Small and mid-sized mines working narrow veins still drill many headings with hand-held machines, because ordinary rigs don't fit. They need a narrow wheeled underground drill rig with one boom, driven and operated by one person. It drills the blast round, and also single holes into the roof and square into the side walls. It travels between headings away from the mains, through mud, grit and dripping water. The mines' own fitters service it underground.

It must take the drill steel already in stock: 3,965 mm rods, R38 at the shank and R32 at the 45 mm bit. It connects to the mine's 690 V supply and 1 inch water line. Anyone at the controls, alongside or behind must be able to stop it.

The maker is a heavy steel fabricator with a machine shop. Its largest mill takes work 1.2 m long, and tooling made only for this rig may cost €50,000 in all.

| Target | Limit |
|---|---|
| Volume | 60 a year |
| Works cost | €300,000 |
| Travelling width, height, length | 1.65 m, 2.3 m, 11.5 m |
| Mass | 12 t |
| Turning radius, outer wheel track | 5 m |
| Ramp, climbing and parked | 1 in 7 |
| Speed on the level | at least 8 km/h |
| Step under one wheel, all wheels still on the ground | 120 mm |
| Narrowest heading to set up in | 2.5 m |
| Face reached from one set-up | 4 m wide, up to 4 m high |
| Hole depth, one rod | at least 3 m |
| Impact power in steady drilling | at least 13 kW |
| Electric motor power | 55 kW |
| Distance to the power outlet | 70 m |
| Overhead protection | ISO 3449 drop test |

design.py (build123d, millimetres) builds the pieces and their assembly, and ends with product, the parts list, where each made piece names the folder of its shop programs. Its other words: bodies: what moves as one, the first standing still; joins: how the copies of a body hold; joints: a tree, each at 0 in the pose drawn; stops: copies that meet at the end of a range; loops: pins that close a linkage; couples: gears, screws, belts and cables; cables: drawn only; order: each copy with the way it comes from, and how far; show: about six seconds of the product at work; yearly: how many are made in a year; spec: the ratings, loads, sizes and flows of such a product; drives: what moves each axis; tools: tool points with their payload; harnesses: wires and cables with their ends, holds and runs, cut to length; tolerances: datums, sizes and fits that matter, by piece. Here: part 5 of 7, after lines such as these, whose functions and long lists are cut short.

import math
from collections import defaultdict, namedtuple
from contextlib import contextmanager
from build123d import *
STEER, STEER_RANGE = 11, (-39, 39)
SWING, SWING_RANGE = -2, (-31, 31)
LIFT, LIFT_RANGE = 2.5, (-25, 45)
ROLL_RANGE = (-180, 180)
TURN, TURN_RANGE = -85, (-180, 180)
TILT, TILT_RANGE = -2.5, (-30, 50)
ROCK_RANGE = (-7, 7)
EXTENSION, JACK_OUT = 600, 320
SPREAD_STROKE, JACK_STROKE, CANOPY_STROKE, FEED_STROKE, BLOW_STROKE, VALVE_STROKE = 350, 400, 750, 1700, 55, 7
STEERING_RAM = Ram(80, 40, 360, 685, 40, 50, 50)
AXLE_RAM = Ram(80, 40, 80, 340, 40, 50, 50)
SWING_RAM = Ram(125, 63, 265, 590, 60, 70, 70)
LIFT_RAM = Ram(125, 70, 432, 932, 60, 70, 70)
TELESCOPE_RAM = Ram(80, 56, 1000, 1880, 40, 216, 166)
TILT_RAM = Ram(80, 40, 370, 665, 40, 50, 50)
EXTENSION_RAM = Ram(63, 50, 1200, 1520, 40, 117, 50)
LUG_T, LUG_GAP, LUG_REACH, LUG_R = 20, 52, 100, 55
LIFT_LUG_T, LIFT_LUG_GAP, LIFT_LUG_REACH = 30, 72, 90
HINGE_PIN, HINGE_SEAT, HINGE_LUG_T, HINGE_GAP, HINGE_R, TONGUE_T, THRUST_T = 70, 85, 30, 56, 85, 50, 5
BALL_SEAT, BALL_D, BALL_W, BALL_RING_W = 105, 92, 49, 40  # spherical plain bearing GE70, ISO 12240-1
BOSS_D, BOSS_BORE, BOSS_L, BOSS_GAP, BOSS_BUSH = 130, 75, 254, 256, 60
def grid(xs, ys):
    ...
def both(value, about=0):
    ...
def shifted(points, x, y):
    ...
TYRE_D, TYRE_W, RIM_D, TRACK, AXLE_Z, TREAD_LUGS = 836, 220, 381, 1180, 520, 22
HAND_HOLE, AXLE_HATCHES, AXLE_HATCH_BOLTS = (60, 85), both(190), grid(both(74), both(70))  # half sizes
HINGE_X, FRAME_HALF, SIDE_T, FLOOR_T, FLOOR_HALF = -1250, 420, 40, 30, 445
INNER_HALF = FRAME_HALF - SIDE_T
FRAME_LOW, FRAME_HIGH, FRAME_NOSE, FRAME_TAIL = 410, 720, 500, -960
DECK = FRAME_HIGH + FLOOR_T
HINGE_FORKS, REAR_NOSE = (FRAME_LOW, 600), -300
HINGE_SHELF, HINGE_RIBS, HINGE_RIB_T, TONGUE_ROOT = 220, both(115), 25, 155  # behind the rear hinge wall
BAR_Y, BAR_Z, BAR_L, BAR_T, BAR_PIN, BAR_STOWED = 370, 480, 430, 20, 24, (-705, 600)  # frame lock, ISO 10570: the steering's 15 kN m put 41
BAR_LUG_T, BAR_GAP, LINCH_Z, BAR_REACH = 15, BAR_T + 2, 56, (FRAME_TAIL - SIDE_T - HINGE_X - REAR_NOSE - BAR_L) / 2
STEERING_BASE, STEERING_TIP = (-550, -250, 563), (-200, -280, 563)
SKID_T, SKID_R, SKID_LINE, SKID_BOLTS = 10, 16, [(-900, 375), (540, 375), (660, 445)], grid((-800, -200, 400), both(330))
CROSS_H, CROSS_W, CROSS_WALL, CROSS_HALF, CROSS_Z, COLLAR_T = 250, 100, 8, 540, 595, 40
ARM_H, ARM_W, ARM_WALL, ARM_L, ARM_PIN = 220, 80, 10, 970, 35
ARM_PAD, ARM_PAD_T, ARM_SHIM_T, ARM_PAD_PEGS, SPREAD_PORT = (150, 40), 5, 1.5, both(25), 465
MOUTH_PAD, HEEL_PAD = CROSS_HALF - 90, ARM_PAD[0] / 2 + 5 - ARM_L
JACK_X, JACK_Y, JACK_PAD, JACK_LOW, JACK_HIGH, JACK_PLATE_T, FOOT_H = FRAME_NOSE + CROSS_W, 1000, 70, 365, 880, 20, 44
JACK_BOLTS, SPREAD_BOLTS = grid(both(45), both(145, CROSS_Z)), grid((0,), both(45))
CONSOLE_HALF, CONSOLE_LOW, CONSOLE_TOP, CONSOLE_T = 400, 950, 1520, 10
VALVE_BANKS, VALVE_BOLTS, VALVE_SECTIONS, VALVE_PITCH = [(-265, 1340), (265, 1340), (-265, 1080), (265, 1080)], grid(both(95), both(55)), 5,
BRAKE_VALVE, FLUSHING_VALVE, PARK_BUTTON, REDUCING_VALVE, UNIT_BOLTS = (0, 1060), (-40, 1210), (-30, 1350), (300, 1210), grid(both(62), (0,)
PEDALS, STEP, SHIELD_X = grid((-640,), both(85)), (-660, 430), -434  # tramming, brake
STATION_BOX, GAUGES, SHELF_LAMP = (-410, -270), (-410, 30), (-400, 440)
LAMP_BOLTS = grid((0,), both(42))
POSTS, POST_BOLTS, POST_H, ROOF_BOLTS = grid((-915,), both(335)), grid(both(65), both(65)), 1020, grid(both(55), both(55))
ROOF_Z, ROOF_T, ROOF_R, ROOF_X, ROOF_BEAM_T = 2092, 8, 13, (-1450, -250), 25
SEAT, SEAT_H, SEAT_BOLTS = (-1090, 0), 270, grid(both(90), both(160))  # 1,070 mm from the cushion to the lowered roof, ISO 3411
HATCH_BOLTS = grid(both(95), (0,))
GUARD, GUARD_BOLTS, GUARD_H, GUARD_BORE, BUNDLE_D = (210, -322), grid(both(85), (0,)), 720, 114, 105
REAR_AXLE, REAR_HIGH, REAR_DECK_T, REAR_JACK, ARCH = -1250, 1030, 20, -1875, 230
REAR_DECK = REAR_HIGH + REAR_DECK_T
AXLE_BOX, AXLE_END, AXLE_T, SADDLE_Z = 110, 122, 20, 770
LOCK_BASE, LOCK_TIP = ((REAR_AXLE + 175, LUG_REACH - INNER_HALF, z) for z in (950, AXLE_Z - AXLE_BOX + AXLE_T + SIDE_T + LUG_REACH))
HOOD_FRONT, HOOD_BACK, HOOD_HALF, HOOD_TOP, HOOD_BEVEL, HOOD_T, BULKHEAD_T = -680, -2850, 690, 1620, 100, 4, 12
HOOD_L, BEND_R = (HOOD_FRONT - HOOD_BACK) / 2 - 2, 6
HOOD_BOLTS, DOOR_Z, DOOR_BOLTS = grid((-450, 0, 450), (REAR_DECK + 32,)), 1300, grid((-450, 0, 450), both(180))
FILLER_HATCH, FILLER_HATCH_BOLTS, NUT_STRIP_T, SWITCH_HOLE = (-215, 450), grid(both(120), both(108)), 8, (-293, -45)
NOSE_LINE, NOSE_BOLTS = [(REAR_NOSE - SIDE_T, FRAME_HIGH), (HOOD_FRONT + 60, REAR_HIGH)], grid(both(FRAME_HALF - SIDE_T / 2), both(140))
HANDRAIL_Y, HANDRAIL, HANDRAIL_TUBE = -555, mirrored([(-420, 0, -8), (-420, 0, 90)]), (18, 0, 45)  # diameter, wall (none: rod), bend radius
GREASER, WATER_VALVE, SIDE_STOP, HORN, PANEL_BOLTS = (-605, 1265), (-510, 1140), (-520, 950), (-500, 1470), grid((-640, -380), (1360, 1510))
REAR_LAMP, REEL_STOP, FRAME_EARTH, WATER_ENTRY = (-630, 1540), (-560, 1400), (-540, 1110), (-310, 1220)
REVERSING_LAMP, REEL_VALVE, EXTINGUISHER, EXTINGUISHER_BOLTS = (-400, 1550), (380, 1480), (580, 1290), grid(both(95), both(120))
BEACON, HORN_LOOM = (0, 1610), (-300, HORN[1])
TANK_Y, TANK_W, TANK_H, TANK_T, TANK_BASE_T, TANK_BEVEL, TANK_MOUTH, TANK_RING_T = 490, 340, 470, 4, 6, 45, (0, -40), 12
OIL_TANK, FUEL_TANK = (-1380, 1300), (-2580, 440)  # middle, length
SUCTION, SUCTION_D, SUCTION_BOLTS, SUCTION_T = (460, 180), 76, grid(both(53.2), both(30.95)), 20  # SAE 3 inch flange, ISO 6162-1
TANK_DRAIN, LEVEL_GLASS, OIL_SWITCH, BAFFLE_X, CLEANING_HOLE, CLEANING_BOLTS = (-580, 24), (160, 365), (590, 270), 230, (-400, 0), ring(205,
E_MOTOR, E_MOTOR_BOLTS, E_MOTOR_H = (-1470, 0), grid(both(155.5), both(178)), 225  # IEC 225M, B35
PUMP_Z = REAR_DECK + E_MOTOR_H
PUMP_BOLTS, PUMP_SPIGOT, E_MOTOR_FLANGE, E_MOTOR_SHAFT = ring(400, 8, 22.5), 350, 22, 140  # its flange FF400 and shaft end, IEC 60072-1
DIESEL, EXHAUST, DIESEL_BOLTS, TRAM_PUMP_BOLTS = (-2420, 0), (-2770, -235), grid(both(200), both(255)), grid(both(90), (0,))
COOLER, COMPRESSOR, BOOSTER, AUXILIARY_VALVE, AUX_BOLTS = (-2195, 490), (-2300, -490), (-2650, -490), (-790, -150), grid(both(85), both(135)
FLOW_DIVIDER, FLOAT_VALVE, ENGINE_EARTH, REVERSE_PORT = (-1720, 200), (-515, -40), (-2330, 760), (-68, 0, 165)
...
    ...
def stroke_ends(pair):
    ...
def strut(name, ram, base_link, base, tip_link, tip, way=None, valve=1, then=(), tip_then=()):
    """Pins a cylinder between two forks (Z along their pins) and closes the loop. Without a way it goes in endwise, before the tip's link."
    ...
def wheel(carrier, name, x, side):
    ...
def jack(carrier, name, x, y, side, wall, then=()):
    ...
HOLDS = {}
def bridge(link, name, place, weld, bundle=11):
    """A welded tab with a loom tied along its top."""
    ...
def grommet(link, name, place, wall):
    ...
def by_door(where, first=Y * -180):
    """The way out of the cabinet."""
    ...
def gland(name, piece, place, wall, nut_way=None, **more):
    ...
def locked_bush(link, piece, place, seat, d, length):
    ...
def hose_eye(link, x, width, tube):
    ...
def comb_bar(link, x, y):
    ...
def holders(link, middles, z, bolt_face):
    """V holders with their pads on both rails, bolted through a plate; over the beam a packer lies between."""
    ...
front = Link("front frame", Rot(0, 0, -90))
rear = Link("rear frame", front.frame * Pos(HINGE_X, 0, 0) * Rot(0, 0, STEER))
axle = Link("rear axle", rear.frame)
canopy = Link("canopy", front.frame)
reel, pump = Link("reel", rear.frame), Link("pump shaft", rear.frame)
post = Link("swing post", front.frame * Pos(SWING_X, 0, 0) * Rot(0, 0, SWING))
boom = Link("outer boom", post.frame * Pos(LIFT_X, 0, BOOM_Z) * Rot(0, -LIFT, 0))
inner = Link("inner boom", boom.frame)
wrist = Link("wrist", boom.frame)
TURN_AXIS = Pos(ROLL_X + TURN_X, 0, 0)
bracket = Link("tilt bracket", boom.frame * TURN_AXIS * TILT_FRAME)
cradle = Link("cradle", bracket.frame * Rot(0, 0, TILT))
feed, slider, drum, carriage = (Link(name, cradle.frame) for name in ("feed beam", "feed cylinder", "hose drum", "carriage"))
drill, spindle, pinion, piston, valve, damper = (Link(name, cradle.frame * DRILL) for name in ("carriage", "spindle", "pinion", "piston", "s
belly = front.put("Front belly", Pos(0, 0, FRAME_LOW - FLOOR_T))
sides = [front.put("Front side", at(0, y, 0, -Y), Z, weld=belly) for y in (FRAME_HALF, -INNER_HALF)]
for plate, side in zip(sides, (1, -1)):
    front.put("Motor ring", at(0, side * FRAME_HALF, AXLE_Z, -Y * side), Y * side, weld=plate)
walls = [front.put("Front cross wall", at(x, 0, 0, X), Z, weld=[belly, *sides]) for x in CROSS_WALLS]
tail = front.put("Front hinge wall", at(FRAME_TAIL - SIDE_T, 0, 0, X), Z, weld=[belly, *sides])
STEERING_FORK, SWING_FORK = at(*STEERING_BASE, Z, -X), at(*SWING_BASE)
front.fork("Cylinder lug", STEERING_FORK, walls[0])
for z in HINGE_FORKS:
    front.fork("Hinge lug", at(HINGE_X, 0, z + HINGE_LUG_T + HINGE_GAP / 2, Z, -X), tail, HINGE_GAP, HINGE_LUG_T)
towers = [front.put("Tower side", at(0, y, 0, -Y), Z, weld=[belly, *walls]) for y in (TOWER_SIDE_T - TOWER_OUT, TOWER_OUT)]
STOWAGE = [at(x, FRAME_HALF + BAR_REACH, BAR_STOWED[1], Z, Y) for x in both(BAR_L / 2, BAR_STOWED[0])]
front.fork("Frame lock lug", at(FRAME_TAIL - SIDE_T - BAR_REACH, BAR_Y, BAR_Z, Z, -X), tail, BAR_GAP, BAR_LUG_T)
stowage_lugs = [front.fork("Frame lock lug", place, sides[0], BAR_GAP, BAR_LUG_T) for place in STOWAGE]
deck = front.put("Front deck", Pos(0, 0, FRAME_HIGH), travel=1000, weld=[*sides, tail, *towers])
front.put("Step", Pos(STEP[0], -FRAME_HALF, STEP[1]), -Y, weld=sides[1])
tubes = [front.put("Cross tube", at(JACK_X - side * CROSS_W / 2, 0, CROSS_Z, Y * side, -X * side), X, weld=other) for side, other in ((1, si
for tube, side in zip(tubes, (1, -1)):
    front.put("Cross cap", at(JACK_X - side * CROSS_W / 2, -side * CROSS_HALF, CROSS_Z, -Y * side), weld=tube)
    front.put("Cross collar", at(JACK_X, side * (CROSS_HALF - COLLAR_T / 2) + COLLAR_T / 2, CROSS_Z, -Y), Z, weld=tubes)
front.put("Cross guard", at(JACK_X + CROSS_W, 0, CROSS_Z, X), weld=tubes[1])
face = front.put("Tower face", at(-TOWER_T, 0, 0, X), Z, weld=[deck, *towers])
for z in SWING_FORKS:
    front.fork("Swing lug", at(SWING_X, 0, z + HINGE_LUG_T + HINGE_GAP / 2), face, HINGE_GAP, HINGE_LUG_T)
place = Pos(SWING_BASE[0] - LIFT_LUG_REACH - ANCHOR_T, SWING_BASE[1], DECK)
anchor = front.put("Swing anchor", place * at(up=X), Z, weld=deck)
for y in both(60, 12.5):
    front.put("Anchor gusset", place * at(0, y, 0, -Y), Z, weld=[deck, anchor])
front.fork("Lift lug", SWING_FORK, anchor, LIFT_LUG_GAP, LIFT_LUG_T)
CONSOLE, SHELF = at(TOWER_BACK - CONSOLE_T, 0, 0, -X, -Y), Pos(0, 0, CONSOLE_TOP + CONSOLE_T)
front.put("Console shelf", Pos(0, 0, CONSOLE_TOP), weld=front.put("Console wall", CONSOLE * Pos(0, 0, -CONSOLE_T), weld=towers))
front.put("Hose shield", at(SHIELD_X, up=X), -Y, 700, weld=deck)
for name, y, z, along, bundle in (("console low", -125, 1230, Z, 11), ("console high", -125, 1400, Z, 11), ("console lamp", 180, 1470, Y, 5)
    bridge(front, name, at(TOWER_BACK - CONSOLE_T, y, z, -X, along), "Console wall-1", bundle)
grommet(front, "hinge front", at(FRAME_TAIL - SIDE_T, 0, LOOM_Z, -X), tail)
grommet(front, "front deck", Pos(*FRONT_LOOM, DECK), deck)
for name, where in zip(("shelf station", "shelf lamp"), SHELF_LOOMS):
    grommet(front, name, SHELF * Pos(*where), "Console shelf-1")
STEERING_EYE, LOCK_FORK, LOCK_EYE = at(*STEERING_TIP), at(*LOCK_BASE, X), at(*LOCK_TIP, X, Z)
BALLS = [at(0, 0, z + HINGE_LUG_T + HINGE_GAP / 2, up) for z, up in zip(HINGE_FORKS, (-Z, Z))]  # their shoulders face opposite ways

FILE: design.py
with rear.aside("rear frame", -X):
    belly = rear.put("Nose belly", Pos(0, 0, FRAME_LOW - FLOOR_T))
    sides = [rear.put("Rear side", at(0, y, 0, -Y), Z, weld=belly) for y in (FRAME_HALF, -INNER_HALF)]
    rear.put("Engine belly", Pos(0, 0, FRAME_LOW - FLOOR_T), -Z, weld=sides)
    nose = rear.put("Rear hinge wall", at(REAR_NOSE - SIDE_T, 0, 0, X), Z, weld=[belly, *sides])
    tongues = [rear.put("Hinge tongue", place * Pos(0, 0, -TONGUE_T / 2), X, weld=nose) for place in BALLS]
    ribs = [rear.put("Hinge rib", at(REAR_NOSE - SIDE_T, y + HINGE_RIB_T / 2, 0, -Y), Z, weld=[nose, belly]) for y in HINGE_RIBS]
    rear.put("Hinge shelf", Pos(0, 0, FRAME_HIGH - FLOOR_T), weld=[nose, *ribs, *sides])
    rear.fork("Frame lock lug", at(REAR_NOSE + BAR_REACH, BAR_Y, BAR_Z), nose, BAR_GAP, BAR_LUG_T)
    bridge(rear, "hinge rear", Pos(-230, 0, BALLS[0].position.Z + TONGUE_T / 2), tongues[0])
    for name, x, z, along, bundle in (("nose", -640, 800, Z, 11), ("battery", -2080, 862, X, 19), ("engine", -2280, 970, X, 12), ("tail", -2760, 970, X, 10),
                                      ("drive pump", -1990, 740, Z, 5)):
        bridge(rear, name, at(x, -INNER_HALF, z, Y, along), sides[1], bundle)
    rear.fork("Cylinder lug", STEERING_EYE, nose)
    saddle = rear.put("Axle saddle", Pos(REAR_AXLE, 0, SADDLE_Z), weld=sides)
    AXLE_FORK = at(REAR_AXLE, 0, AXLE_Z, X, -Z)
    rear.fork("Hinge lug", AXLE_FORK, saddle, BOSS_GAP, HINGE_LUG_T)
    rear.fork("Cylinder lug", LOCK_FORK, sides[1])
    tails = [rear.put("Tail side", at(0, y, 0, -Y), -X, weld=side) for y, side in zip((FRAME_HALF, -INNER_HALF), sides)]
    rear.put("Tail belly", Pos(HOOD_BACK, 0, 470) * Rot(0, math.degrees(math.atan2(290, HOOD_BACK - TAIL_X)), 0) * Pos(0, 0, -FLOOR_T), -Z, weld=tails)
    rear.put("Rear cross wall", at(REAR_AXLE - ARCH - 80, up=X), Z, 700, weld=sides)
    rear.put("Bumper", at(TAIL_X - 50, 0, 0, X), -X, weld=tails)
    REEL_UNITS = [Pos(REEL_X, side * REEL_UNIT_Y, REEL_Z - REEL_UNIT_H) * Rot(0, 0, 90 - 90 * side) for side in (1, -1)]
    for place, plate in zip(REEL_UNITS, tails):
        rear.put("Reel shelf", place * Pos(0, 0, -15), weld=plate)
    deck = rear.put("Rear deck", Pos(0, 0, REAR_HIGH), weld=sides)
    for y in both(HOOD_HALF - HOOD_T - 6):
        rear.put("Hood rail", at((HOOD_FRONT + HOOD_BACK) / 2, y, REAR_DECK + 25, X), Z, weld=deck)
    bulkhead = rear.put("Front bulkhead", at(HOOD_FRONT, 0, 0, X), Z, 700, weld=[deck, *sides])
    wall = rear.put("Rear bulkhead", at(HOOD_BACK - BULKHEAD_T, 0, 0, X), Z, weld=deck)
    for y, z in (REAR_LAMP, BEACON):
        rear.put("Lamp shelf", Pos(HOOD_BACK - BULKHEAD_T, y, z - 10), -X, weld=wall)
    for name, x, y, bundle in (("deck front", -1200, -275, 12), ("deck rear", -1740, -265, 12), ("mains", -2475, -640, 23)):
        bridge(rear, name, Pos(x, y, REAR_DECK), deck, bundle)
    bridge(rear, "bulkhead", at(HOOD_BACK - BULKHEAD_T, -440, 1210, -X, Z), wall, 10)
    bridge(rear, "beacon tie", at(HOOD_BACK - BULKHEAD_T, -220, 1540, -X, Y), wall, 5)
    for name, y, z, along, bundle in (("pump side", -250, 1330, Z, 7), ("pump top", 30, 1490, Y, 5)):
        bridge(rear, name, at(HOOD_FRONT, y, z, -X, along), bulkhead, bundle)
    grommet(rear, "horn hole", at(HOOD_FRONT + BULKHEAD_T, *HORN_LOOM, X), bulkhead)
    grommet(rear, "rear deck", Pos(*REAR_LOOM, REAR_DECK), deck)
    hinge = Link(front.name, rear.frame)
    for place, tongue in zip(BALLS, tongues):
        JOINS.append([unit(hinge, "Hinge bearing inner", rear, "Hinge bearing outer", place, heading(place, Z), 60)[1], tongue, "press"])
        for side in (1, -1):
            hinge.put("Hinge spacer", place * at(0, 0, side * BALL_W / 2, Z * side), travel=20)
front.pin("Hinge pin", HINGE_PIN, at(HINGE_X, 0, HINGE_FORKS[0]))
front.pin("Hinge pin", HINGE_PIN, at(HINGE_X, 0, HINGE_FORKS[1] + HINGE_GAP + 2 * HINGE_LUG_T, -Z), 160)
front.joint("steering", "hinge", rear, (0, 0, AXLE_Z), Z, STEER_RANGE, STEER)
drive("steering", strut("steering", STEERING_RAM, front, STEERING_FORK, rear, STEERING_EYE), 11000, 15000, 12)
with axle.aside("axle beam", -Z):
    low = axle.put("Axle floor", Pos(REAR_AXLE, 0, AXLE_Z - AXLE_BOX))
    webs = [axle.put("Axle web", at(REAR_AXLE + x, 0, AXLE_Z, X), Z, weld=low) for x in (-AXLE_BOX, AXLE_BOX - AXLE_T)]
    high = axle.put("Axle flange", Pos(REAR_AXLE, 0, AXLE_Z + AXLE_BOX - AXLE_T), weld=webs)
    place = Pos(REAR_AXLE + AXLE_BOX, LOCK_TIP[1], LOCK_TIP[2] - LUG_REACH)
    shelf = axle.put("Axle shelf", place * Pos(0, 0, -SIDE_T), X, weld=[low, webs[1]])
    axle.fork("Cylinder lug", LOCK_EYE, shelf)
    for y in both(72, 7.5):
        axle.put("Axle gusset", place * at(0, y, 0, -Y), X, weld=[shelf, webs[1], high])
    for side in (1, -1):
        axle.put("Axle end", at(REAR_AXLE, side * INNER_HALF, AXLE_Z, Y * side), weld=[low, high, *webs])
    hub = axle.boss("Pivot boss", BOSS_D, at(REAR_AXLE - BOSS_L / 2, 0, AXLE_Z, X), webs)
    for side in (1, -1):
        axle.put("Pivot bush", at(REAR_AXLE + side * BOSS_L / 2, 0, AXLE_Z, -X * side), X * side, press=hub)
rear.pin("Pivot pin", HINGE_PIN, AXLE_FORK * Pos(0, 0, -BOSS_GAP / 2 - HINGE_LUG_T), 900)
rear.joint("axle rock", "hinge", axle, (REAR_AXLE, 0, AXLE_Z), X, ROCK_RANGE)
for k, end in zip((2, 1), ROCK_RANGE):
    STOPS.append({"joint": "axle rock", "at": end, "between": [f"Axle end-{k}", f"Rear side-{k}"]})
# Parked, the cylinder locks the axle and its lever levels the frame. The brakes' release pressure opens the float valve, which joins both chambers
# to return behind the counterbalance valve: the axle rocks freely whenever the rig trams.
drive("axle rock", strut("axle lock", AXLE_RAM, rear, LOCK_FORK, axle, LOCK_EYE, valve=-1, then=[X * 470, Z * 1200],
                         tip_then=[X * 200, Z * 300, X * 270, Z * 900]), 20000, 22000, 5)
front.mount("Deck hatch", Pos(*STEERING_BASE[:2], DECK), 10, 25, HATCH_BOLTS, 5)
rear.mount("Axle float valve", Pos(*FLOAT_VALVE, FRAME_HIGH) * Rot(0, 0, 90), 6, 16, UNIT_BOLTS, 6, travel=1000)
front.put("Frame lock bar", Pos(BAR_STOWED[0], FRAME_HALF + BAR_REACH, BAR_STOWED[1] - BAR_GAP / 2), Y, rests=[low for low, _ in stowage_lugs])
for place, (_, high) in zip(STOWAGE, stowage_lugs):
    head = place * Pos(0, 0, BAR_GAP / 2 + BAR_LUG_T)
    front.put("Linch pin", head * Pos(0, 0, -LINCH_Z), Y, clamp=front.put("Frame lock pin", head, [Z * 80, Y * TRAVEL], rests=high))

# ---- Wheels, stabilizers and jacks
for side, hand in ((1, "left"), (-1, "right")):
    wheel(front, f"front {hand} wheel", 0, side)
    wheel(axle, f"rear {hand} wheel", REAR_AXLE, side)
    jack(rear, f"rear {hand} jack", REAR_JACK, FRAME_HALF + JACK_PAD, side, SIDE_T, [Y * -200 * side, X * -200, Z * 1300])
    arm, x, end = Link(f"{hand} stabilizer", front.frame), JACK_X - side * CROSS_W / 2, JACK_Y - JACK_PAD - JACK_PLATE_T
    with arm.aside(f"{hand} arm", Y * side, 1500):
        tube = arm.put("Stabilizer arm", at(x, side * end, CROSS_Z, Y * side))
        arm.put("Jack plate", at(JACK_X, side * (end + JACK_PLATE_T / 2) + JACK_PLATE_T / 2, 0, -Y), Y * side, weld=tube)
        ram = unit(front, "Spread barrel", arm, "Spread rod", at(x, -side * CROSS_HALF, CROSS_Z, Y * side), -Y * side, ARM_L)
        arm.put("Dowel 20x80", at(x - ARM_W / 2, side * (end - ARM_PIN), CROSS_Z, X), X * -side, 100, press=tube)
        for up in (1, -1):
            place = at(x, side * (end + HEEL_PAD), CROSS_Z + up * ARM_H / 2, Z * up, Y)
            for peg in ARM_PAD_PEGS:
                arm.put("Dowel 8x14", place * Pos(peg, 0, -9), travel=30, press=tube)
            arm.put("Arm shim", place)
            arm.put("Arm pad", place * Pos(0, 0, ARM_SHIM_T))
    for up in (1, -1):
        place = at(x, side * MOUTH_PAD, CROSS_Z + up * (CROSS_H / 2 - CROSS_WALL), Z * up, Y)
        front.put("Arm pad", place * Pos(0, 0, -ARM_SHIM_T - ARM_PAD_T), Y * side, 180)
        front.mount("Arm shim", place * Pos(0, 0, -ARM_SHIM_T), 8, 12, grid(ARM_PAD_PEGS, (0,)), ARM_SHIM_T + CROSS_WALL, Y * side, 180)
    front.bolts(12, 30, at(x, -side * CROSS_HALF, CROSS_Z, -Y * side), SPREAD_BOLTS, 10)
    front.joint(f"{hand} spread", "slide", arm, (x, side * CROSS_HALF, CROSS_Z), Y * side, (0, SPREAD_STROKE), SPREAD_STROKE)
    stroke_ends(ram)
    drive(f"{hand} spread", ram, 15000, 26000, 100)
    jack(arm, f"front {hand} jack", JACK_X, JACK_Y, side, JACK_PLATE_T)
for y in AXLE_HATCHES:
    axle.mount("Axle hatch", at(REAR_AXLE, y, AXLE_Z - AXLE_BOX, -Z), 8, 20, AXLE_HATCH_BOLTS, 5, travel=200)

# ---- Diesel, power pack, tanks, air and water
rear.mount("Flow divider", Pos(*FLOW_DIVIDER, FRAME_LOW), 10, 25, AUX_BOLTS, 8, [Z * 100, X * -500, Y * -200, Z * 1300], then=[Z * 150, X * -500, Y * -200, Z * 1300])
rear.mount("Earth bar", at(ENGINE_EARTH[0], INNER_HALF, ENGINE_EARTH[1], -Y), 6, 16, UNIT_BOLTS, 6, [Y * -200, Z * 1300], then=[Y * -200, Z * 1300])
place = at(HOOD_BACK, 0, AIR_COOLER_Z, X)
rear.put("Air oil cooler", place, Z, 700)
rear.bolts(8, 25, place * at(up=-Z), AIR_COOLER_BOLTS, BULKHEAD_T)
place = Pos(*DIESEL, FRAME_LOW)
with rear.aside("diesel and pump", Z, 1300):
    rear.put("Diesel engine", place)
    rear.mount("Tramming pump", place * Location(DIESEL_FACE), 16, 45, TRAM_PUMP_BOLTS, 20)
    rear.put("Reverse switch", place * Location(DIESEL_FACE) * at(*REVERSE_PORT, -X), travel=30)
rear.bolts(16, 40, place, DIESEL_BOLTS, 20)
place = Pos(*E_MOTOR, REAR_DECK)
with rear.aside("power pack", [Z * 10, X * -295, Z * 700]):
    motor = unit(rear, "Electric motor", pump, "Electric motor rotor", place, Z)
    unit(rear, "Drilling pump", pump, "Drilling pump shaft", place * Location(E_MOTOR_FACE), X)
    rear.bolts(16, 70, place * Location(E_MOTOR_FACE), PUMP_BOLTS, 22, lock="plain")
    for x, y in PUMP_BOLTS:
        rear.put("Lock nut", place * Location(E_MOTOR_FACE) * at(x, y, -E_MOTOR_FLANGE, -Z), [X * -27, Vector(0, x, y)])
rear.joint("pump drive", "hinge", pump, (*E_MOTOR, REAR_DECK + E_MOTOR_H), X)
drive("pump drive", motor, 355, 800, 8880, brake=False)
for x, y in E_MOTOR_BOLTS:
    rear.bolts(16, 45, place, [(x, y)], 25, then=[Y * y, Z * 600])
for name, head, (x, length) in (("Oil", "Oil filter", OIL_TANK), ("Fuel", "Fuel filler", FUEL_TANK)):
    place = Pos(x, TANK_Y, REAR_DECK + TANK_BASE_T)
    with rear.aside(f"{name} tank", Z, 700):
        shell = rear.put(f"{name} tank shell", place)
        ends = [rear.put("Tank end", place * at(side * (length / 2 - 8) - TANK_T / 2, 0, 0, X), X * side, weld=shell) for side in (1, -1)]
        if name == "Oil":
            suction, lid = place * at(SUCTION[0], -TANK_W / 2, SUCTION[1], -Y), place * Pos(*CLEANING_HOLE, TANK_H)
            bosses = [place * at(bx, side * TANK_W / 2, bz, Y * side) for (bx, bz), side in ((TANK_DRAIN, -1), (LEVEL_GLASS, 1), (OIL_SWITCH, -1))]
            rear.put("Tank baffle", place * at(BAFFLE_X, up=X), -Z, weld=shell)
            for piece, where in (("Suction flange", suction), ("Cleaning ring", lid), *(("Tank boss", where) for where in bosses)):
                rear.put(piece, where, weld=shell)
        rear.put(f"{name} tank base", place * Pos(0, 0, -TANK_BASE_T), -Z, weld=[shell, *ends])
        mouth = place * Pos(*TANK_MOUTH, TANK_H + TANK_RING_T)
        rear.put("Tank ring", mouth * Pos(0, 0, -TANK_RING_T), weld=shell)
        rear.put("Tank seal", mouth * Pos(0, 0, 1.2))
        rear.mount(head, mouth, 6, 16, UNIT_BOLTS, 6, travel=TANK_H)
        if name == "Oil":
            rear.put("Tank seal", suction * Pos(0, 0, SUCTION_T + 1.2))
            rear.mount("Suction valve", suction * Pos(0, 0, SUCTION_T), 16, 30, SUCTION_BOLTS, 14, kind="Screw")
            rear.put("Cleaning seal", lid * Pos(0, 0, TANK_RING_T + 1.2))
            rear.mount("Cleaning cover", lid * Pos(0, 0, TANK_RING_T), 8, 20, CLEANING_BOLTS, 10)
            for piece, where in zip(("Large port plug", "Level glass", "Oil temperature switch"), bosses):
                rear.put(piece, where * Pos(0, 0, TANK_RING_T), travel=50)
    rear.bolts(10, 25, place, tank_bolts(length))
for piece, where in (("Oil cooler", COOLER), ("Compressor", COMPRESSOR), ("Water pump", BOOSTER)):
    rear.mount(piece, Pos(*where, REAR_DECK), 10, 25, AUX_BOLTS, 8, travel=700)
for where in BATTERIES:
    rear.mount("Battery", Pos(*where, REAR_DECK), 10, 25, BATTERY_BOLTS, 8, travel=700)
rear.put("Battery isolator", Pos(*BATTERIES[1], REAR_DECK) * Pos(0, -POLE_Y, BATTERY_H), clamp="Battery-2")
rear.mount("Auxiliary valve", Pos(*AUXILIARY_VALVE, REAR_DECK), 6, 16, UNIT_BOLTS, 6, travel=700)

# ---- Cabinet
CABINET = Pos(CABINET_X, 0, REAR_DECK)
PANEL, CABINET_FRONT = CABINET * at(0, CABINET_BACK - CABINET_T / 2, 0, -Y), CABINET * at(0, CABINET_FACE - CABINET_T, CABINET_DOOR_Z, -Y)
with rear.aside("cabinet", Z, 700):
    shell = rear.put("Cabinet", CABINET)
    for piece, side in (("Cabinet end", 1), ("Cabinet gland end", -1)):
        rear.put(piece, CABINET * at(side * (CABINET_L + CABINET_T) / 2 - CABINET_T / 2, 0, 0, X), X * side, weld=shell)
    cabinet_face = rear.put("Cabinet face", CABINET_FRONT * Pos(0, 0, -CABINET_T), weld=[shell, "Cabinet end-1", "Cabinet gland end-1"])
    for x, z in shifted(BOARD_BOLTS, *BOARD):
        rear.put("Standoff", PANEL * Pos(x, z, -CABINET_T), Y, 30, press=shell)
    rear.mount("Relay board", PANEL * Pos(*BOARD, STANDOFF - CABINET_T), 3, 8, BOARD_BOLTS, BOARD_T, kind="Screw")
    for piece, where in (("Main breaker", BREAKER), ("Motor starter", STARTER), ("Charger", CHARGER), ("Safety relay", SAFETY_RELAY)):
        rear.mount(piece, PANEL * Pos(*where), 6, 12, GEAR_BOLTS, 6, by_door(where, Y * -40), kind="Screw", then=by_door(where))
    rear.mount("Earth bar", PANEL * Pos(*EARTH_BAR), 6, 12, UNIT_BOLTS, 6, by_door(EARTH_BAR), kind="Screw", then=by_door(EARTH_BAR))
    gland("mains entry", "Power gland", CABINET * at(-CABINET_L / 2 - CABINET_T, *MAINS_ENTRY, -X), CABINET_T, by_door(MAINS_ENTRY, X * 180))
    for name, piece, where in (("motor entry", "Power gland", MOTOR_ENTRY), *zip(("rear entry", "front entry"), ["Loom gland"] * 2, LOOM_ENTRIES)):
        gland(name, piece, PANEL * at(*where, -CABINET_T, -Z), CABINET_T, by_door(where), after="@cabinet")
gland("bulkhead entry", "Power gland", at(HOOD_BACK - BULKHEAD_T, *BULKHEAD_ENTRY, -X), BULKHEAD_T)
rear.bolts(10, 25, CABINET, CABINET_BOLTS, CABINET_T, then=[Z * 150, Y * -300])

# ---- Cable reel
AXIS = at(REEL_X, 0, REEL_Z, Y)
PILLOWS = [Pos(REEL_X, y, REEL_Z - PILLOW_H) for y in both(FRAME_HALF - SIDE_T / 2)]
with reel.aside("cable reel", Z, 900):
    core = reel.put("Reel core", AXIS)
    grip = AXIS * at(CABLE_ANCHOR, 0, CABLE_ENTRY, -X)
    reel.put("Cable anchor", grip * Pos(0, 0, -8), -Y, weld=core)
    flanges = [reel.put("Reel flange", at(REEL_X, side * REEL_HALF, REEL_Z, Y * side), weld=core) for side in (1, -1)]
    shaft = reel.put("Reel shaft", AXIS, travel=1000, weld=flanges)
    for side in (1, -1):
        reel.put("Reel journal", at(REEL_X, 0, REEL_Z, Y * side), weld=shaft)
    HOLDS["cable anchor"] = {"by": reel.put("Power gland", grip, [X * -22, Y * -300]), "at": reel.point(*(grip * Pos(0, 0, 8)).position), "along": reel.way(X)}
    reel.put("Power gland nut", grip * at(0, 0, -8, -Z), [X * 13, Y * -300])
    STEPS[-1].append({"put": [reel.copy("Trailing cable", AXIS)], "in_place": "wound"})
    for place, side in zip(PILLOWS, (-1, 1)):
        rear.put("Pillow block", place, Y * side)
    for case, rotor, place, side in zip(("Reel motor case", "Slip ring case"), ("Reel motor shaft", "Slip ring rotor"), REEL_UNITS, (1, -1)):
        unit(rear, case, reel, rotor, place, Y * side)
        reel.put("Dowel 12x80", at(REEL_X - 40, side * (REEL_SHAFT_HALF - 25), REEL_Z, X), travel=100, press=f"{rotor}-1")
for pillow, place in zip(PILLOWS, REEL_UNITS):
    rear.bolts(16, 50, pillow, PILLOW_BOLTS, 25)
    rear.bolts(10, 25, place, REEL_UNIT_BOLTS, 10)
rear.joint("cable reel", "hinge", reel, (REEL_X, 0, REEL_Z), Y)
drive("cable reel", ["Reel motor case-1", "Reel motor shaft-1"], 300, 400, 730, brake=False)  # 2.8 m/s of cable on the bare core, the rig's top speed
rear.mount("Fairlead", at(TAIL_X - 50, 0, FAIRLEAD_Z, -X, -Y), 12, 30, FAIRLEAD_BOLTS, 12)

# ---- Swing post
SWING_EYE, LIFT_FORK, LIFT_EYE = at(*SWING_TIP, Z, Y), at(*LIFT_BASE, -Y), at(*LIFT_TIP, -Y, -Z)
with post.aside("swing post weldment", X):
    web = post.put("Post web", at(POST_WEB_X, up=X))
    cheeks = [post.put("Post cheek", at(0, y, 0, -Y), Y * y, weld=web) for y in (BOSS_GAP / 2 + HINGE_LUG_T, -BOSS_GAP / 2)]
    tongues = [post.put("Post tongue", Pos(0, 0, z + HINGE_LUG_T + THRUST_T), -X, weld=seam) for z, seam in zip(SWING_FORKS, ([web, *cheeks], cheeks))]
    floors = [post.put("Post floor", Pos(0, 0, z), -X, weld=[web, *cheeks]) for z in POST_FLOORS]
    post.put("Post back", at(POST_BACK, up=X), -X, weld=[*cheeks, *floors])
    post.fork("Lift lug", LIFT_FORK, web, LIFT_LUG_GAP, LIFT_LUG_T)
    post.fork("Lift lug", SWING_EYE, cheeks[0], LIFT_LUG_GAP, LIFT_LUG_T)
    post.put("Post guard", at(POST_FRONT - 28, BOSS_GAP / 2 + HINGE_LUG_T, 925, X), Y, weld=cheeks[0])
    for z, tongue, way in zip(SWING_FORKS, tongues, (-Z, [Z * -55, X * 400])):
        post.put("Hinge bush", Pos(0, 0, z + HINGE_LUG_T + THRUST_T), way, 100, press=tongue)
front.pin("Hinge pin", HINGE_PIN, at(SWING_X, 0, SWING_FORKS[0]), then=[Z * -650])  # from below, through belly and deck
front.pin("Hinge pin", HINGE_PIN, at(SWING_X, 0, SWING_FORKS[1] + HINGE_GAP + 2 * HINGE_LUG_T, -Z), then=[Z * 300, X * 500])
front.put("Skid plate", Rot(0, 0, -90), -Z, 200)
front.bolts(16, 30, at(0, 0, FRAME_LOW - FLOOR_T - SKID_T, -Z), SKID_BOLTS)
front.joint("boom swing", "hinge", post, (0, 0, BOOM_Z), Z, SWING_RANGE, SWING)

drive("boom swing", strut("swing", SWING_RAM, front, SWING_FORK, post, SWING_EYE, Y, valve=-1), 39000, 52000, 8)

# ---- Telescopic boom
ALONG, ROLL = at(up=X), at(ROLL_X, up=X, ahead=Z)
PAD_FACES = [Rot(90 * k, 0, 0) for k in range(4)]
with inner.aside("inner boom tube"):
    tube = inner.put("Inner boom tube", ALONG)
    flange = inner.put("Boom flange", at(INNER_X[1], up=X, ahead=Z), weld=tube)
    hose_eye(inner, HEAD_EYE, INNER, tube)
    inner.put("Dowel 20x30", ROLL * Pos(*FLANGE_DOWEL, -15), press=flange)
    for turn in PAD_FACES:
        place = turn * Pos(INNER_X[0] + BOOM_PAD[0] / 2, 0, INNER / 2)
        for x in BOOM_PAD_PEGS:
            inner.put("Dowel 16x20", place * Pos(x, 0, -12), travel=40, press=tube)
        inner.put("Boom shim", place)
        inner.put("Boom pad", place * Pos(0, 0, BOOM_SHIM_T))
    telescope = [boom.copy("Telescope barrel", at(TELESCOPE_X, up=X)), inner.copy("Telescope rod", at(TELESCOPE_X + TELESCOPE_RAM.closed, up=X))]
    inner.step(telescope, -X, 1900)
with boom.aside("boom", X):
    tube = boom.put("Outer boom tube", ALONG)
    for side in (1, -1):
        boom.put("Telescope cheek", at(TELESCOPE_X, side * (OUTER / 2 - BOOM_WALL), 0, -Y * side), -X, weld=tube)
    root = boom.put("Boom root plate", at(OUTER_X[0] - ROOT_T, up=X), -X, weld=tube)
    cheeks = [boom.put("Boom cheek", at(0, y, 0, Y, -X), -X, weld=root) for y in both(100, -12.5)]
    hub = boom.boss("Pivot boss", BOSS_D, at(0, -BOSS_L / 2, 0, Y), cheeks)
    for x in (OUTER_X[1] - BOOM_PAD[0] - 70, OUTER_X[1] - 25):
        boom.put("Boom collar", at(x, up=X), weld=tube)
    boom.fork("Boom lug", LIFT_EYE, boom.put("Boom saddle", at(LIFT_TIP[0], 0, -OUTER / 2, -Z), weld=tube), LIFT_LUG_GAP, LIFT_LUG_T)
    for x in HOSE_EYES:
        hose_eye(boom, x, OUTER, tube)
    for side in (1, -1):
        boom.put("Pivot bush", at(0, side * BOSS_L / 2, 0, -Y * side), Y * side, press=hub)
    inner.step(["@inner boom tube"], X, 1850)
    boom.pin("Telescope base pin", TELESCOPE_RAM.pin, at(TELESCOPE_X, OUTER / 2, 0, -Y, Z), 270)
    for turn in PAD_FACES:
        place = turn * Pos(OUTER_X[1] - BOOM_PAD[0] / 2 - 25, 0, OUTER / 2 - BOOM_WALL - BOOM_SHIM_T)
        boom.put("Boom pad", place * Pos(0, 0, -BOOM_PAD_T), X, 180)
        boom.mount("Boom shim", place, 16, 20, grid(BOOM_PAD_PEGS, (0,)), BOOM_WALL + BOOM_SHIM_T, X, 180)
    inner.pin("Telescope tip pin", TELESCOPE_RAM.pin, at(TELESCOPE_X + TELESCOPE_RAM.closed, INNER / 2, 0, -Y, Z), 220)
post.pin("Pivot pin", HINGE_PIN, at(LIFT_X, BOSS_GAP / 2 + HINGE_LUG_T, BOOM_Z, -Y), 330)
post.joint("boom lift", "hinge", boom, (0, 0, 0), -Y, LIFT_RANGE, LIFT)
drive("boom lift", strut("lift", LIFT_RAM, post, LIFT_FORK, boom, LIFT_EYE, valve=-1), 75000, 100000, 6)
boom.joint("telescope", "slide", inner, (OUTER_X[1], 0, 0), X, (0, TELESCOPE_RAM.stroke))
stroke_ends(telescope)
drive("telescope", telescope, 50000, 105000, 150)

# ---- Wrist
drive("feed roll", unit(inner, "Roll actuator shaft", wrist, "Roll actuator housing", ROLL, X), 8700, 10200, 15)
inner.bolts(16, 55, ROLL, ROLL_BOLTS, FLANGE_T, "Screw")
inner.joint("feed roll", "hinge", wrist, (ROLL_X + ROLL_L / 2, 0, 0), X, ROLL_RANGE)
with wrist.aside("wrist knuckle", X):
    plate = wrist.put("Wrist plate", ROLL * Pos(0, 0, ROLL_L))
    shelf = wrist.put("Wrist shelf", TURN_AXIS * Pos(0, 0, TURN_FOOT - SHELF_T), X, weld=plate)
    for y in (SHELF_HALF, LUG_T - SHELF_HALF):
        wrist.put("Wrist gusset", at(ROLL_X + ROLL_L + FLANGE_T, y, TURN_FOOT - SHELF_T, -Y), -Z, weld=[plate, shelf])
    wrist.put("Dowel 20x30", ROLL * Pos(*FLANGE_DOWEL, ROLL_L - 15), -X, press=plate)
    wrist.put("Dowel 20x30", TURN_AXIS * Pos(*SHELF_DOWEL, TURN_FOOT - 15), press=shelf)
wrist.bolts(16, 55, ROLL * at(0, 0, ROLL_L, -Z), ROLL_BOLTS, FLANGE_T, "Screw")
turner = [wrist.copy("Turn actuator housing", TURN_AXIS), bracket.copy("Turn actuator shaft", at(0, TILT_Z, -FEED_Y, -Y))]
wrist.step(turner, Z)
wrist.bolts(20, 70, TURN_AXIS * at(0, 0, TURN_FOOT, -Z), TURN_FOOT_BOLTS, SHELF_T, "Screw")
wrist.mount("Turn valve", TURN_AXIS * Location(TURN_PAD), 8, 55, TURN_VALVE_BOLTS, TURN_VALVE_T, kind="Screw")
wrist.joint("feed turn", "hinge", bracket, (0, TILT_Z - TURN_TOP / 2, -FEED_Y), -Y, TURN_RANGE, TURN)
drive("feed turn", turner, 8000, 9000, 15)  # it holds 18 kN m: the thrust, 550 mm off the axis, asks 11 and the nose's 22 kN about 7
TILT_FACE = CRADLE_Z - CRADLE_H / 2 - TILT_COLLAR - THRUST_T
with bracket.aside("tilt bracket weldment", -Y):
    base = bracket.put("Tilt base", at(0, TILT_Z - TURN_TOP, -FEED_Y, -Y))
    arms = [bracket.put("Tilt arm", Pos(0, 0, TILT_TIP[2] + z), -Y, weld=base) for z in (-LUG_GAP / 2 - LUG_T, LUG_GAP / 2)]
    arms.append(bracket.put("Tilt upright", Pos(0, 0, TILT_FACE - TILT_BOSS_L + 8), -Y, weld=base))
    for x in (-135, -75, 70):
        bracket.put("Tilt rib", at(x, TILT_SOLE, TILT_TIP[2] + LUG_GAP / 2 + LUG_T, X, Z), Z, weld=[base, arms[1]])
    hub = bracket.boss("Tilt boss", TILT_BOSS_D, at(0, 0, TILT_FACE, -Z, -X), arms)
    bracket.put("Tilt bush", at(0, 0, TILT_FACE, -Z), Z, press=hub)
    bracket.put("Tilt bush", Pos(0, 0, TILT_FACE - TILT_BOSS_L), -Z, press=hub)
    bracket.put("Dowel 20x30", at(0, TILT_Z - TURN_TOP, -FEED_Y, -Y) * Pos(*FLANGE_DOWEL, -15), Y, press=base)
bracket.bolts(16, 50, at(0, TILT_Z - TURN_TOP, -FEED_Y, Y), TURN_BOLTS, FLANGE_T)

# ---- Cradle
TILT_FORK, AXLE_ROOT = at(*TILT_BASE, -Z), at(0, 0, CRADLE_Z - CRADLE_H / 2, -Z)
with cradle.aside("cradle weldment", Z):
    tube = cradle.put("Cradle tube", at(0, 0, CRADLE_Z, X))
    cradle.put("Cradle plate", Pos(0, 0, CRADLE_TOP - CRADLE_T), weld=tube)
    cradle.put("Tilt axle", AXLE_ROOT, weld=tube)
    anchor = cradle.put("Tilt anchor", at(TILT_BASE[0] - LUG_REACH - LUG_T, up=X), -Y - Z, weld=tube)
    cradle.put("Tilt gusset", at(TILT_BASE[0] - LUG_REACH - LUG_T, -CRADLE_W / 2, 0, -Y), weld=[tube, anchor])
    cradle.fork("Cylinder lug", TILT_FORK, anchor)
cradle.mount("Tilt cap", AXLE_ROOT * Pos(0, 0, TILT_AXLE_L), 16, 40, TILT_CAP_BOLTS, 15, travel=60)
bracket.joint("feed tilt", "hinge", cradle, (0, 0, TILT_FACE - TILT_BOSS_L / 2), Z, TILT_RANGE, TILT)
drive("feed tilt", strut("tilt", TILT_RAM, cradle, TILT_FORK, bracket, at(*TILT_TIP, -Z), Y), 9000, 12000, 10)
pusher = Link("extension rod", cradle.frame)
extender = [cradle.copy("Extension barrel", at(EXTENSION_X, 0, CRADLE_Z, X)), pusher.copy("Extension rod", at(ANCHOR_X, 0, CRADLE_Z, X))]
cradle.step(extender, X, 1500)
cradle.pin("Cradle pin", EXTENSION_RAM.pin, at(EXTENSION_X, CRADLE_W / 2, CRADLE_Z, -Y), 160)

# ---- Feed
with feed.aside("beam and covers", Z):
    feed.put("Feed beam", ALONG)
    for x, (side, z) in grid((*both(COVER_L / 2), *both(1.5 * COVER_L)), grid((1, -1), RAIL_Z)):
        feed.put("Rail cover", at(sum(BEAM_X) / 2 + x, side * RAIL_TIP, z, Z * side), X * x, 2 * COVER_L + 10)
    with feed.aside("extension fork", -Z):
        feed.fork("Extension lug", at(ANCHOR_X, 0, CRADLE_Z, Y, -Z), feed.put("Extension anchor", at(ANCHOR_X, up=-Z)))
    feed.bolts(12, 40, at(ANCHOR_X, up=-Z), ANCHOR_BOLTS, SLIDE_T)
holders(cradle, CRADLE_HOLDERS, RAIL_Z[0], CRADLE_TOP - CRADLE_T)
feed.pin("Cylinder pin", EXTENSION_RAM.pin, at(ANCHOR_X, LUG_GAP / 2 + LUG_T, CRADLE_Z, -Y, Z))
cradle.joint("feed extension", "slide", feed, (0, 0, RAIL_Z[0]), X, (0, EXTENSION_RAM.stroke), EXTENSION)
stroke_ends(extender)
cradle.joint("extension cylinder stroke", "slide", pusher, (0, 0, CRADLE_Z), X, (0, EXTENSION_RAM.stroke), EXTENSION)
LOOPS.append({"between": [pusher.name, feed.name], "at": feed.point(ANCHOR_X, 0, CRADLE_Z), "axis": feed.way(Y)})
drive("feed extension", extender, 24000, 24000, 200)
feed.put("Rear end plate", at(BEAM_X[0] - END_T, up=X), -X)
feed.bolts(12, 50, at(BEAM_X[0], up=-X, ahead=-Y), BEAM_BOLTS, END_T)
feed.put("Rope terminal", at(BEAM_X[0], ROPE_END, ROPE_Z, X), travel=60)
feeder = unit(slider, "Feed barrel", feed, "Feed rod", Location(), Z)[::-1]
feed.bolts(20, 55, at(BEAM_X[0], 0, BARREL_Z, -X), z=END_T)
NOSE = at(BEAM_X[1], up=X)
with feed.aside("front guide", X):
    plate = feed.put("Front guide plate", NOSE)
    sleeve = feed.put("Front guide sleeve", NOSE * Pos(0, ROD_Z), weld=plate)
    feed.put("Nose post", NOSE * Pos(0, NOSE_PAD_Z, END_T), weld=plate)
    feed.put("Nose finger", at(BEAM_X[1] + END_T, 15 - ROPE_END, ROPE_Z + 24, -Y), X, weld=plate)
    locked_bush(feed, "Guide bush", NOSE * Pos(0, ROD_Z, 15), sleeve, GUIDE_SEAT, GUIDE_L)
    feed.put("Rope tensioner", NOSE * Pos(-ROPE_END, ROPE_Z), -X)
    feed.put("Lock nut", NOSE * Pos(-ROPE_END, ROPE_Z, END_T))
    feed.put("Channel buffer", Pos(BEAM_X[1], 0, 0), -X)
    feed.bolts(12, 50, NOSE, BUFFER_BOLTS, END_T)
feed.bolts(12, 50, NOSE, BEAM_BOLTS, END_T)
feed.put("Nose pad", NOSE * Pos(0, NOSE_PAD_Z, END_T + NOSE_POST_L))
feed.joint("drill feed", "slide", slider, (GUIDE_X, 0, RAIL_Z[1]), X, (0, FEED_STROKE))
stroke_ends(feeder)
drive("drill feed", feeder, 32000, 41000, 250)  # the ropes halve the force and double the travel
for name, piece, x in (("pull", "Middle guide plate", GUIDE_X), ("return", "Drum slide", DRUM_X)):
    sheave, place, seat = Link(f"{name} sheave", feed.frame), Pos(x, 0, SLIDE_Z), Pos(x, SHEAVE_Y[x], ROPE_Z)
    with sheave.aside(f"{name} sheave and bearing", Z):
        wheel_rim = sheave.put("Sheave", seat)
        JOINS.append([unit(slider, "Sheave bearing inner", sheave, "Sheave bearing outer", seat, Z)[1], wheel_rim, "press"])
    with slider.aside(f"{name} slide", Z):
        plate = slider.put(piece, place)
        if x == GUIDE_X:
            guide = at(x + GUIDE_POST, 0, ROD_Z, X, Z)
            locked_bush(slider, "Guide bush", guide, slider.put("Middle guide post", guide, Z, weld=plate), GUIDE_SEAT, GUIDE_L)
        else:
            slider.put("Drum axle", Pos(x, DRUM_Y, SLIDE_TOP), weld=plate)
    slider.bolts(12, 40, place, SHOE_BOLTS, SLIDE_T)
    holders(slider, [x], RAIL_Z[1], SLIDE_TOP)
    slider.joint(f"{name} sheave", "hinge", sheave, (x, SHEAVE_Y[x], ROPE_Z), Z)
DRUM = Pos(DRUM_X, DRUM_Y, SLIDE_TOP + DRUM_FOOT)
drum.put("Hose drum", DRUM)
slider.mount("Drum washer", DRUM * Pos(0, 0, DRUM_H - 24.5), 16, 30, [(0, 0)], 8)
drum.mount("Drum cover", DRUM * Pos(0, 0, DRUM_H), 10, 40, DRUM_BOLTS, 15)
drum.mount("Drum lock bar", DRUM * Pos(0, 0, DRUM_H + 15), 6, 16, LOCK_BAR_BOLTS, 4)
slider.joint("hose drum", "hinge", drum, (DRUM_X, DRUM_Y, ROD_Z), Z)
with carriage.aside("carriage weldment", Z):
    plate = carriage.put("Carriage plate", Pos(0, 0, SLIDE_Z))
    for way, x in ROPE_ANCHORS.items():
        carriage.put("Rope anchor", at(x - END_T / 2, -way * ROPE_EYE, ROPE_Z, X), -Z, weld=plate)
    for way, x in ROPE_ANCHORS.items():
        carriage.put("Rope terminal", at(x + way * END_T / 2, -way * ROPE_EYE, ROPE_Z, X * way))
    carriage.mount("Carriage fender", Pos(*FENDER, SLIDE_TOP), 8, 20, FENDER_BOLTS, 8)
holders(carriage, CARRIAGE_HOLDERS, RAIL_Z[1], SLIDE_TOP)
feed.joint("drill travel", "slide", carriage, (DRILL_X, 0, RAIL_Z[1]), X, (0, 2 * FEED_STROKE))
COMB_X, UNION_X = min(BRACKETS) + 230, min(BRACKETS) + 32
for piece, x in zip(("Hose bracket", "Union bracket"), BRACKETS):
    with feed.aside(piece.lower() + " weldment", -Y):
        plate = feed.put(piece, Pos(x, 0, BRACKET_Z - 5), -Y, weld=feed.put("Bracket foot", at(x, -BEAM_HALF - 7.5, BRACKET_Z, X)))
        if piece == "Union bracket":
            comb = feed.put("Union comb", at(UNION_X, up=X), Z, weld=plate)
            for z in COMB_LEVELS:
                feed.put("Hose coupling", at(UNION_X, UNION_Y, z, X), Y, clamp=comb)
            comb_bar(feed, UNION_X, UNION_Y)
        else:
            feed.put("Comb cap", Pos(COMB_X, 0, COMB_TOP), weld=feed.put("Hose comb", at(COMB_X, up=X), Z, weld=plate))
            root = Pos(x + 20, -188, COMB_FOOT + 15)
            arm_end = Link(feed.name, feed.frame * root * at(*HOSE_ARM[-1], HOSE_ARM_WAY, Z.cross(HOSE_ARM_WAY)))
            arm_end.put("Union plate", weld=feed.put("Hose arm", root, weld=plate))
            for where in ARM_UNIONS:
                arm_end.put("Hose union", Pos(*where, 10), travel=100)
            STEPS[-1].append({"put": [arm_end.copy("Hose strap", Pos(*ARM_MIDDLE, -62))], "in_place": "tied"})
            JOINS.append(["Hose strap-1", "Hose union-1", "tie"])
            comb_bar(feed, COMB_X, COMB_Y)
    feed.bolts(10, 35, at(x, -BEAM_HALF, BRACKET_Z, -Y), grid(BRACKET_BOLTS, (0,)), 15, "Screw", [Z * -25, Y * -400])

# ---- Rock drill, built on a clean bench
HEAD = Pos(0, 0, GEAR_HOUSING_L + FRONT_COVER_L)
with drill.aside("rock drill", Y):
    housing = drill.put("Gear housing")
    drill.put("Gear bush", at(0, 0, GEAR_FACE[0] - 0.5, -Z, Y), Z, press=housing)
    drill.put("Pinion bearing", at(0, PINION_Y, GEAR_FACE[0] - 1.5, -Z), Z, press=housing)
    drill.put("Port plug", Location(HOUSING_WAY[0][0].offset(-0.5)), travel=30)
    for where in DRILL_DOWELS:
        drill.put("Dowel 6x16", Pos(*where, GEAR_HOUSING_L - 8), travel=30, press=housing)
    spindle.put("Driver gear", Rot(0, 0, 90))
    spindle.put("Chuck", Rot(0, 0, 90))
    pinion.put("Pinion", Pos(0, PINION_Y))
    with drill.aside("front cover and bushes", Z):
        cover = drill.put("Drill front cover", Pos(0, 0, GEAR_HOUSING_L))
        drill.put("Gear bush", at(0, 0, GEAR_HOUSING_L, Z, Y), -Z, press=cover)
        drill.put("Pinion bearing", Pos(0, PINION_Y, GEAR_HOUSING_L + 1), -Z, press=cover)
        drill.put("Port plug", Pos(0, 0, GEAR_HOUSING_L) * Location(COVER_WAY[0][0].offset(-0.5)), travel=30)
    with damper.aside("damper and seals", Z):
        place = at(0, 0, GEAR_HOUSING_L + CUP_Z, -Z)
        damper.put("Damper piston", place)
        for piece, z in zip(("Damper head seal", "Damper tail seal"), DAMPER_SEALS):
            damper.put(piece, place * Pos(0, 0, z))
    damper.put("Thrust ring", Pos(0, 0, GEAR_HOUSING_L + CUP_Z))
    spindle.put("Shank adapter", Rot(0, 0, 90))
    drill.put("Stop cup", HEAD * at(0, 0, HEAD_SPIGOT, -Z), Z)
    with drill.aside("flushing head and seals", Z):
        head = drill.put("Flushing head", HEAD)
        for place in (at(0, 0, SEAL_Z[0] + SEAL_L, -Z), at(0, 0, SEAL_Z[1])):  # lips toward the water
            drill.put("Flushing seal", HEAD * place, Z)
        locked_bush(drill, "Shank bush", HEAD * at(0, 0, HEAD_L, -Z), head, 48, 40)
    drill.bolts(12, 55, HEAD, HEAD_BOLTS, HEAD_FLANGE, "Screw")
    for x, y in TIE_RODS:
        drill.put("Tie rod", Pos(x, y, GEAR_HOUSING_L + 19), -Z, TIE_ROD_L)
    with drill.aside("percussion module", -Z):
        body = drill.put("Percussion body")
        for mouth, thread, _ in PLUGGED_PORTS:
            drill.put("Port plug" if thread == 10 else "Large port plug", Location(mouth.offset(-0.5)), travel=30)
        piston.put("Percussion piston")
        valve.put("Switching valve", at(0, SPOOL_Y, 0, -Z), Z)
        for end, face in (("Front", at()), ("Rear", at(0, 0, -BODY_L, -Z))):
            out, z = heading(face, Z), face.position.Z
            drill.put(f"{end} piston seal", face * Pos(0, 0, -SEAL_L), press=drill.put(f"{end} piston guide", face * at(up=-Z), out, press=body))
            for seal, where in (("Spool seal", (0, SPOOL_Y)), *(("Gallery seal", p) for p in GALLERIES)):
                drill.put(seal, Pos(*where, z - out.Z), out, 30)
            for where in DRILL_DOWELS:
                drill.put("Dowel 6x16", Pos(*where, z - 8), out, 30, press=body)
        for side in (1, -1):
            drill.put("Accumulator", Location(side_port(side, ACCUMULATOR_Z)))
            drill.put("Oil elbow", Location(side_port(side, HOSE_Z)) * Rot(0, 0, -45 - 45 * side), travel=40)
    drill.put("Drill rear cover", way=-Z)
    for place in (Location(FRONT_CHAMBER_PORT), Pos(0, 0, GEAR_HOUSING_L) * Location(DAMPER_PORT[0][0])):
        drill.put("Damper elbow", place, travel=40)
    drill.put("Large port plug", Location(TAIL_VENT[0][0].offset(-0.5)), travel=30)
    for x, y in TIE_RODS:
        drill.put("Tie rod nut", at(x, y, DRILL_BACK, -Z))
    pinion.put("Drive bar", Pos(0, PINION_Y), -Z, 500)
    place = at(0, PINION_Y, DRILL_BACK, -Z, -X)
    rotator = unit(drill, "Rotation motor case", pinion, "Rotation motor shaft", place, -Z)
    drill.bolts(10, 100, place, shifted(ROTATION_BOLTS, 0, -PINION_Y), ROTATION_FLANGE, "Screw")
drill.bolts(12, 35, at(0, DRILL_SOLE, 0, Y, -X), DRILL_FEET, 22, "Screw")
for place in (at(66, 0, MIST_Z, X), HEAD * at(34.5, 0, WATER_Z, X)):
    drill.put("Hose elbow", place, travel=40)
spindle.put("Coupling sleeve", Pos(0, 0, SHANK_Z[1]))
spindle.put("Drill rod", Pos(0, 0, SHANK_Z[1]), travel=ROD_L + 100)
spindle.put("Button bit", Pos(0, 0, SHANK_Z[1] + ROD_L))
carriage.joint("spindle", "hinge", spindle, (0, 0, GEAR_FACE[0]), Z)  # the shank also floats along its chuck
carriage.joint("rotation motor", "hinge", pinion, (0, PINION_Y, GEAR_FACE[0]), Z)
drive("spindle", rotator, 650, 780, 1500, brake=False)
carriage.joint("percussion", "slide", piston, (0, 0, 0), Z, (-BLOW_STROKE, 0))
for end, other in ((0, "Shank adapter-1"), (-BLOW_STROKE, "Drill rear cover-1")):
    STOPS.append({"joint": "percussion", "at": end, "between": ["Percussion piston-1", other]})
drive("percussion", [body, "Percussion piston-1"], 9000, 10000, 15000, brake=False)  # 452 mm2 net at 200 bar; 2.7 kg over 43 mm: 250 J at 68 Hz, 17 kW
carriage.joint("switching valve", "slide", valve, (0, SPOOL_Y, SPOOL_Z), Z, (-VALVE_STROKE, 0), holds_by="load")
for end, other in ((0, housing), (-VALVE_STROKE, "Drill rear cover-1")):
    STOPS.append({"joint": "switching valve", "at": end, "between": ["Switching valve-1", other]})
carriage.joint("recoil damper", "slide", damper, (0, 0, GEAR_HOUSING_L + CUP_Z - DAMPER_HEAD), Z, (-DAMPER_STROKE, 0), holds_by="load")
for end, other in ((0, "Stop cup-1"), (-DAMPER_STROKE, cover)):
    STOPS.append({"joint": "recoil damper", "at": end, "between": ["Damper piston-1", other]})

# ---- Station and canopy
OVER_SHELF = [X * -300, Z * 700]
for where in VALVE_BANKS:
    front.mount("Valve bank", CONSOLE * Pos(*where), 10, 25, VALVE_BOLTS, 12, then=OVER_SHELF)
for piece, where in (("Brake valve", BRAKE_VALVE), ("Flushing valve", FLUSHING_VALVE), ("Parking brake switch", PARK_BUTTON)):
    front.mount(piece, CONSOLE * Pos(*where), 6, 16, UNIT_BOLTS, 6, then=OVER_SHELF)
front.mount("Reducing valve", CONSOLE * at(*REDUCING_VALVE, -CONSOLE_T, -Z), 6, 16, UNIT_BOLTS, 6, [X * 20, -Y * TRAVEL], then=[X * 110, -Y * TRAVEL])
for piece, where in zip(("Tramming pedal", "Brake pedal"), PEDALS):
    front.mount(piece, Pos(*where, DECK) * Rot(0, 0, 90), 6, 16, UNIT_BOLTS, 6)
for piece, where in (("Station stop button", STATION_BOX), ("Gauge block", GAUGES)):
    front.mount(piece, SHELF * Pos(*where) * Rot(0, 0, 90), 6, 16, UNIT_BOLTS, 6, then=OVER_SHELF)
front.mount("Work lamp", SHELF * Pos(*SHELF_LAMP), 6, 16, LAMP_BOLTS, 6)
front.mount("Hose guard", Pos(*GUARD, DECK), 10, 25, GUARD_BOLTS, 8)
front.mount("Seat", Pos(*SEAT, DECK), 10, 25, SEAT_BOLTS, 8)
for x, y in POSTS:
    lifter = unit(front, "Canopy post barrel", canopy, "Canopy post rod", Pos(x, y, DECK), Z)
    for bolt in POST_BOLTS:
        front.bolts(16, 40, Pos(x, y, DECK), [bolt], 20, then=[Y * math.copysign(28, bolt[1]), Z * 1400])
with canopy.aside("canopy roof", Z):
    roof = canopy.put("Canopy roof", Pos(0, 0, ROOF_Z))
    beam = canopy.put("Canopy beam", Pos(POSTS[0][0], 0, ROOF_Z - ROOF_BEAM_T), -Z, weld=roof)
    for y in both(220, 6):
        canopy.put("Canopy rib", at(POSTS[0][0], y, ROOF_Z, -Y), -Z, weld=[roof, beam])
for x, y in POSTS:
    canopy.bolts(16, 40, at(x, y, ROOF_Z - ROOF_BEAM_T, -Z), ROOF_BOLTS, 20)
front.joint("canopy lift", "slide", canopy, (*POSTS[1], DECK + POST_H), Z, (0, CANOPY_STROKE))
stroke_ends(lifter)
drive("canopy lift", lifter, 20000, 40000, 50)  # both posts lift, at reduced pressure; one is named

# ---- Fittings of the bulkheads, and the hoods
BULKHEAD = at(HOOD_FRONT + BULKHEAD_T, up=X)

for piece, where in (("Greasing unit", GREASER), ("Water valve", WATER_VALVE), ("Stop button", SIDE_STOP)):
    rear.mount(piece, BULKHEAD * Pos(*where), 6, 16, UNIT_BOLTS, 6, travel=100)
rear.mount("Nose cover", at(up=-Y) * Location(nose_slope(0)), 10, 25, NOSE_BOLTS, 5, [Z * 20, Y * 1200])
place = BULKHEAD * at(0, PUMP_Z, ahead=Y)
with rear.aside("pump guard and top", Z, 600):
    guard = rear.put("Pump guard", place)
    rear.put("Pump guard top", place * at(PUMP_GUARD_HALF - PUMP_GUARD_T, up=X), Z, weld=guard)
rear.bolts(8, 16, place, PUMP_GUARD_BOLTS, PUMP_GUARD_T)
rear.mount("Service panel", BULKHEAD, 8, 16, PANEL_BOLTS, 6, travel=100)
rear.mount("Horn", BULKHEAD * Pos(*HORN, 6), 6, 12, UNIT_BOLTS, 6, travel=100)
for piece, where in (("Stop button", REEL_STOP), ("Earth bar", FRAME_EARTH), ("Reversing lamp", REVERSING_LAMP), ("Reel valve", REEL_VALVE)):
    rear.mount(piece, at(HOOD_BACK - BULKHEAD_T, *where, -X, -Y), 6, 16, UNIT_BOLTS, 6, travel=100)
rear.mount("Fire extinguisher", at(HOOD_BACK - BULKHEAD_T, *EXTINGUISHER, -X, -Y), 8, 16, EXTINGUISHER_BOLTS, 5, Z)
rear.mount("Work lamp", Pos(HOOD_BACK - BULKHEAD_T - 50, *REAR_LAMP), 6, 16, LAMP_BOLTS, 6)
rear.mount("Beacon", Pos(HOOD_BACK - BULKHEAD_T - 50, *BEACON), 6, 16, LAMP_BOLTS, 6)
rear.put("Cabinet gasket", CABINET_FRONT, glue=cabinet_face)
for where in CABINET_DOOR_BOLTS:
    rear.put("Gasket spacer", CABINET_FRONT * Pos(*where), glue=cabinet_face)
door = Link(rear.name, rear.frame * CABINET_FRONT * Pos(0, 0, SPACER_T))
with door.aside("cabinet door and stud", Z):
    door.put("Earth stud", at(*DOOR_STUD, CABINET_DOOR_T, -Z), Z, 40, press=door.put("Cabinet door"))
    door.put("Earth nut", at(*DOOR_STUD, -1.2, -Z), travel=40)
door.bolts(6, 12, Location(), CABINET_DOOR_BOLTS, CABINET_DOOR_T, "Screw")
HOODS = (HOOD_FRONT - HOOD_L / 2 - 1, HOOD_BACK + HOOD_L / 2 + 1)
for x in HOODS:
    with rear.aside(f"hood {len(PLACES['Hood']) + 1}", Z, 700):
        hood, hatch = rear.put("Hood", Pos(x, 0, 0)), Pos(x, 0, HOOD_TOP) * Pos(*FILLER_HATCH)
        rear.put("Handrail", Pos(x, HANDRAIL_Y, HOOD_TOP), weld=hood)
        for side, z in grid((1, -1), both(max(DOOR_BOLTS)[1], DOOR_Z)):
            rear.put("Door nut strip", at(x, side * (HOOD_HALF - HOOD_T), z, -Y * side), weld=hood)
        for y in both(max(FILLER_HATCH_BOLTS)[1]):
            rear.put("Hatch nut strip", hatch * at(0, y, -HOOD_T, -Z), weld=hood)
    rear.put("Filler hatch", hatch)
    for where in FILLER_HATCH_BOLTS:
        rear.put("Star knob", hatch * Pos(*where, 3), travel=30)
door.mount("Breaker handle", Pos(*HANDLE, CABINET_DOOR_T), 5, 12, HANDLE_BOLTS, 8, kind="Screw")
for x, turned in zip(HOODS, (Location(), at(0, 0, 3, -Z, -X))):
    for side in (1, -1):
        face = at(x, side * HOOD_HALF, 0, Y * side, -X * side)
        rear.bolts(8, 16, face, HOOD_BOLTS)
        rear.put(*(("Hood door", face * Pos(0, DOOR_Z)) if side > 0 else ("Switch door", face * Pos(0, DOOR_Z) * turned)), Y * side)
        rear.bolts(8, 16, face * Pos(0, DOOR_Z), DOOR_BOLTS, 3)
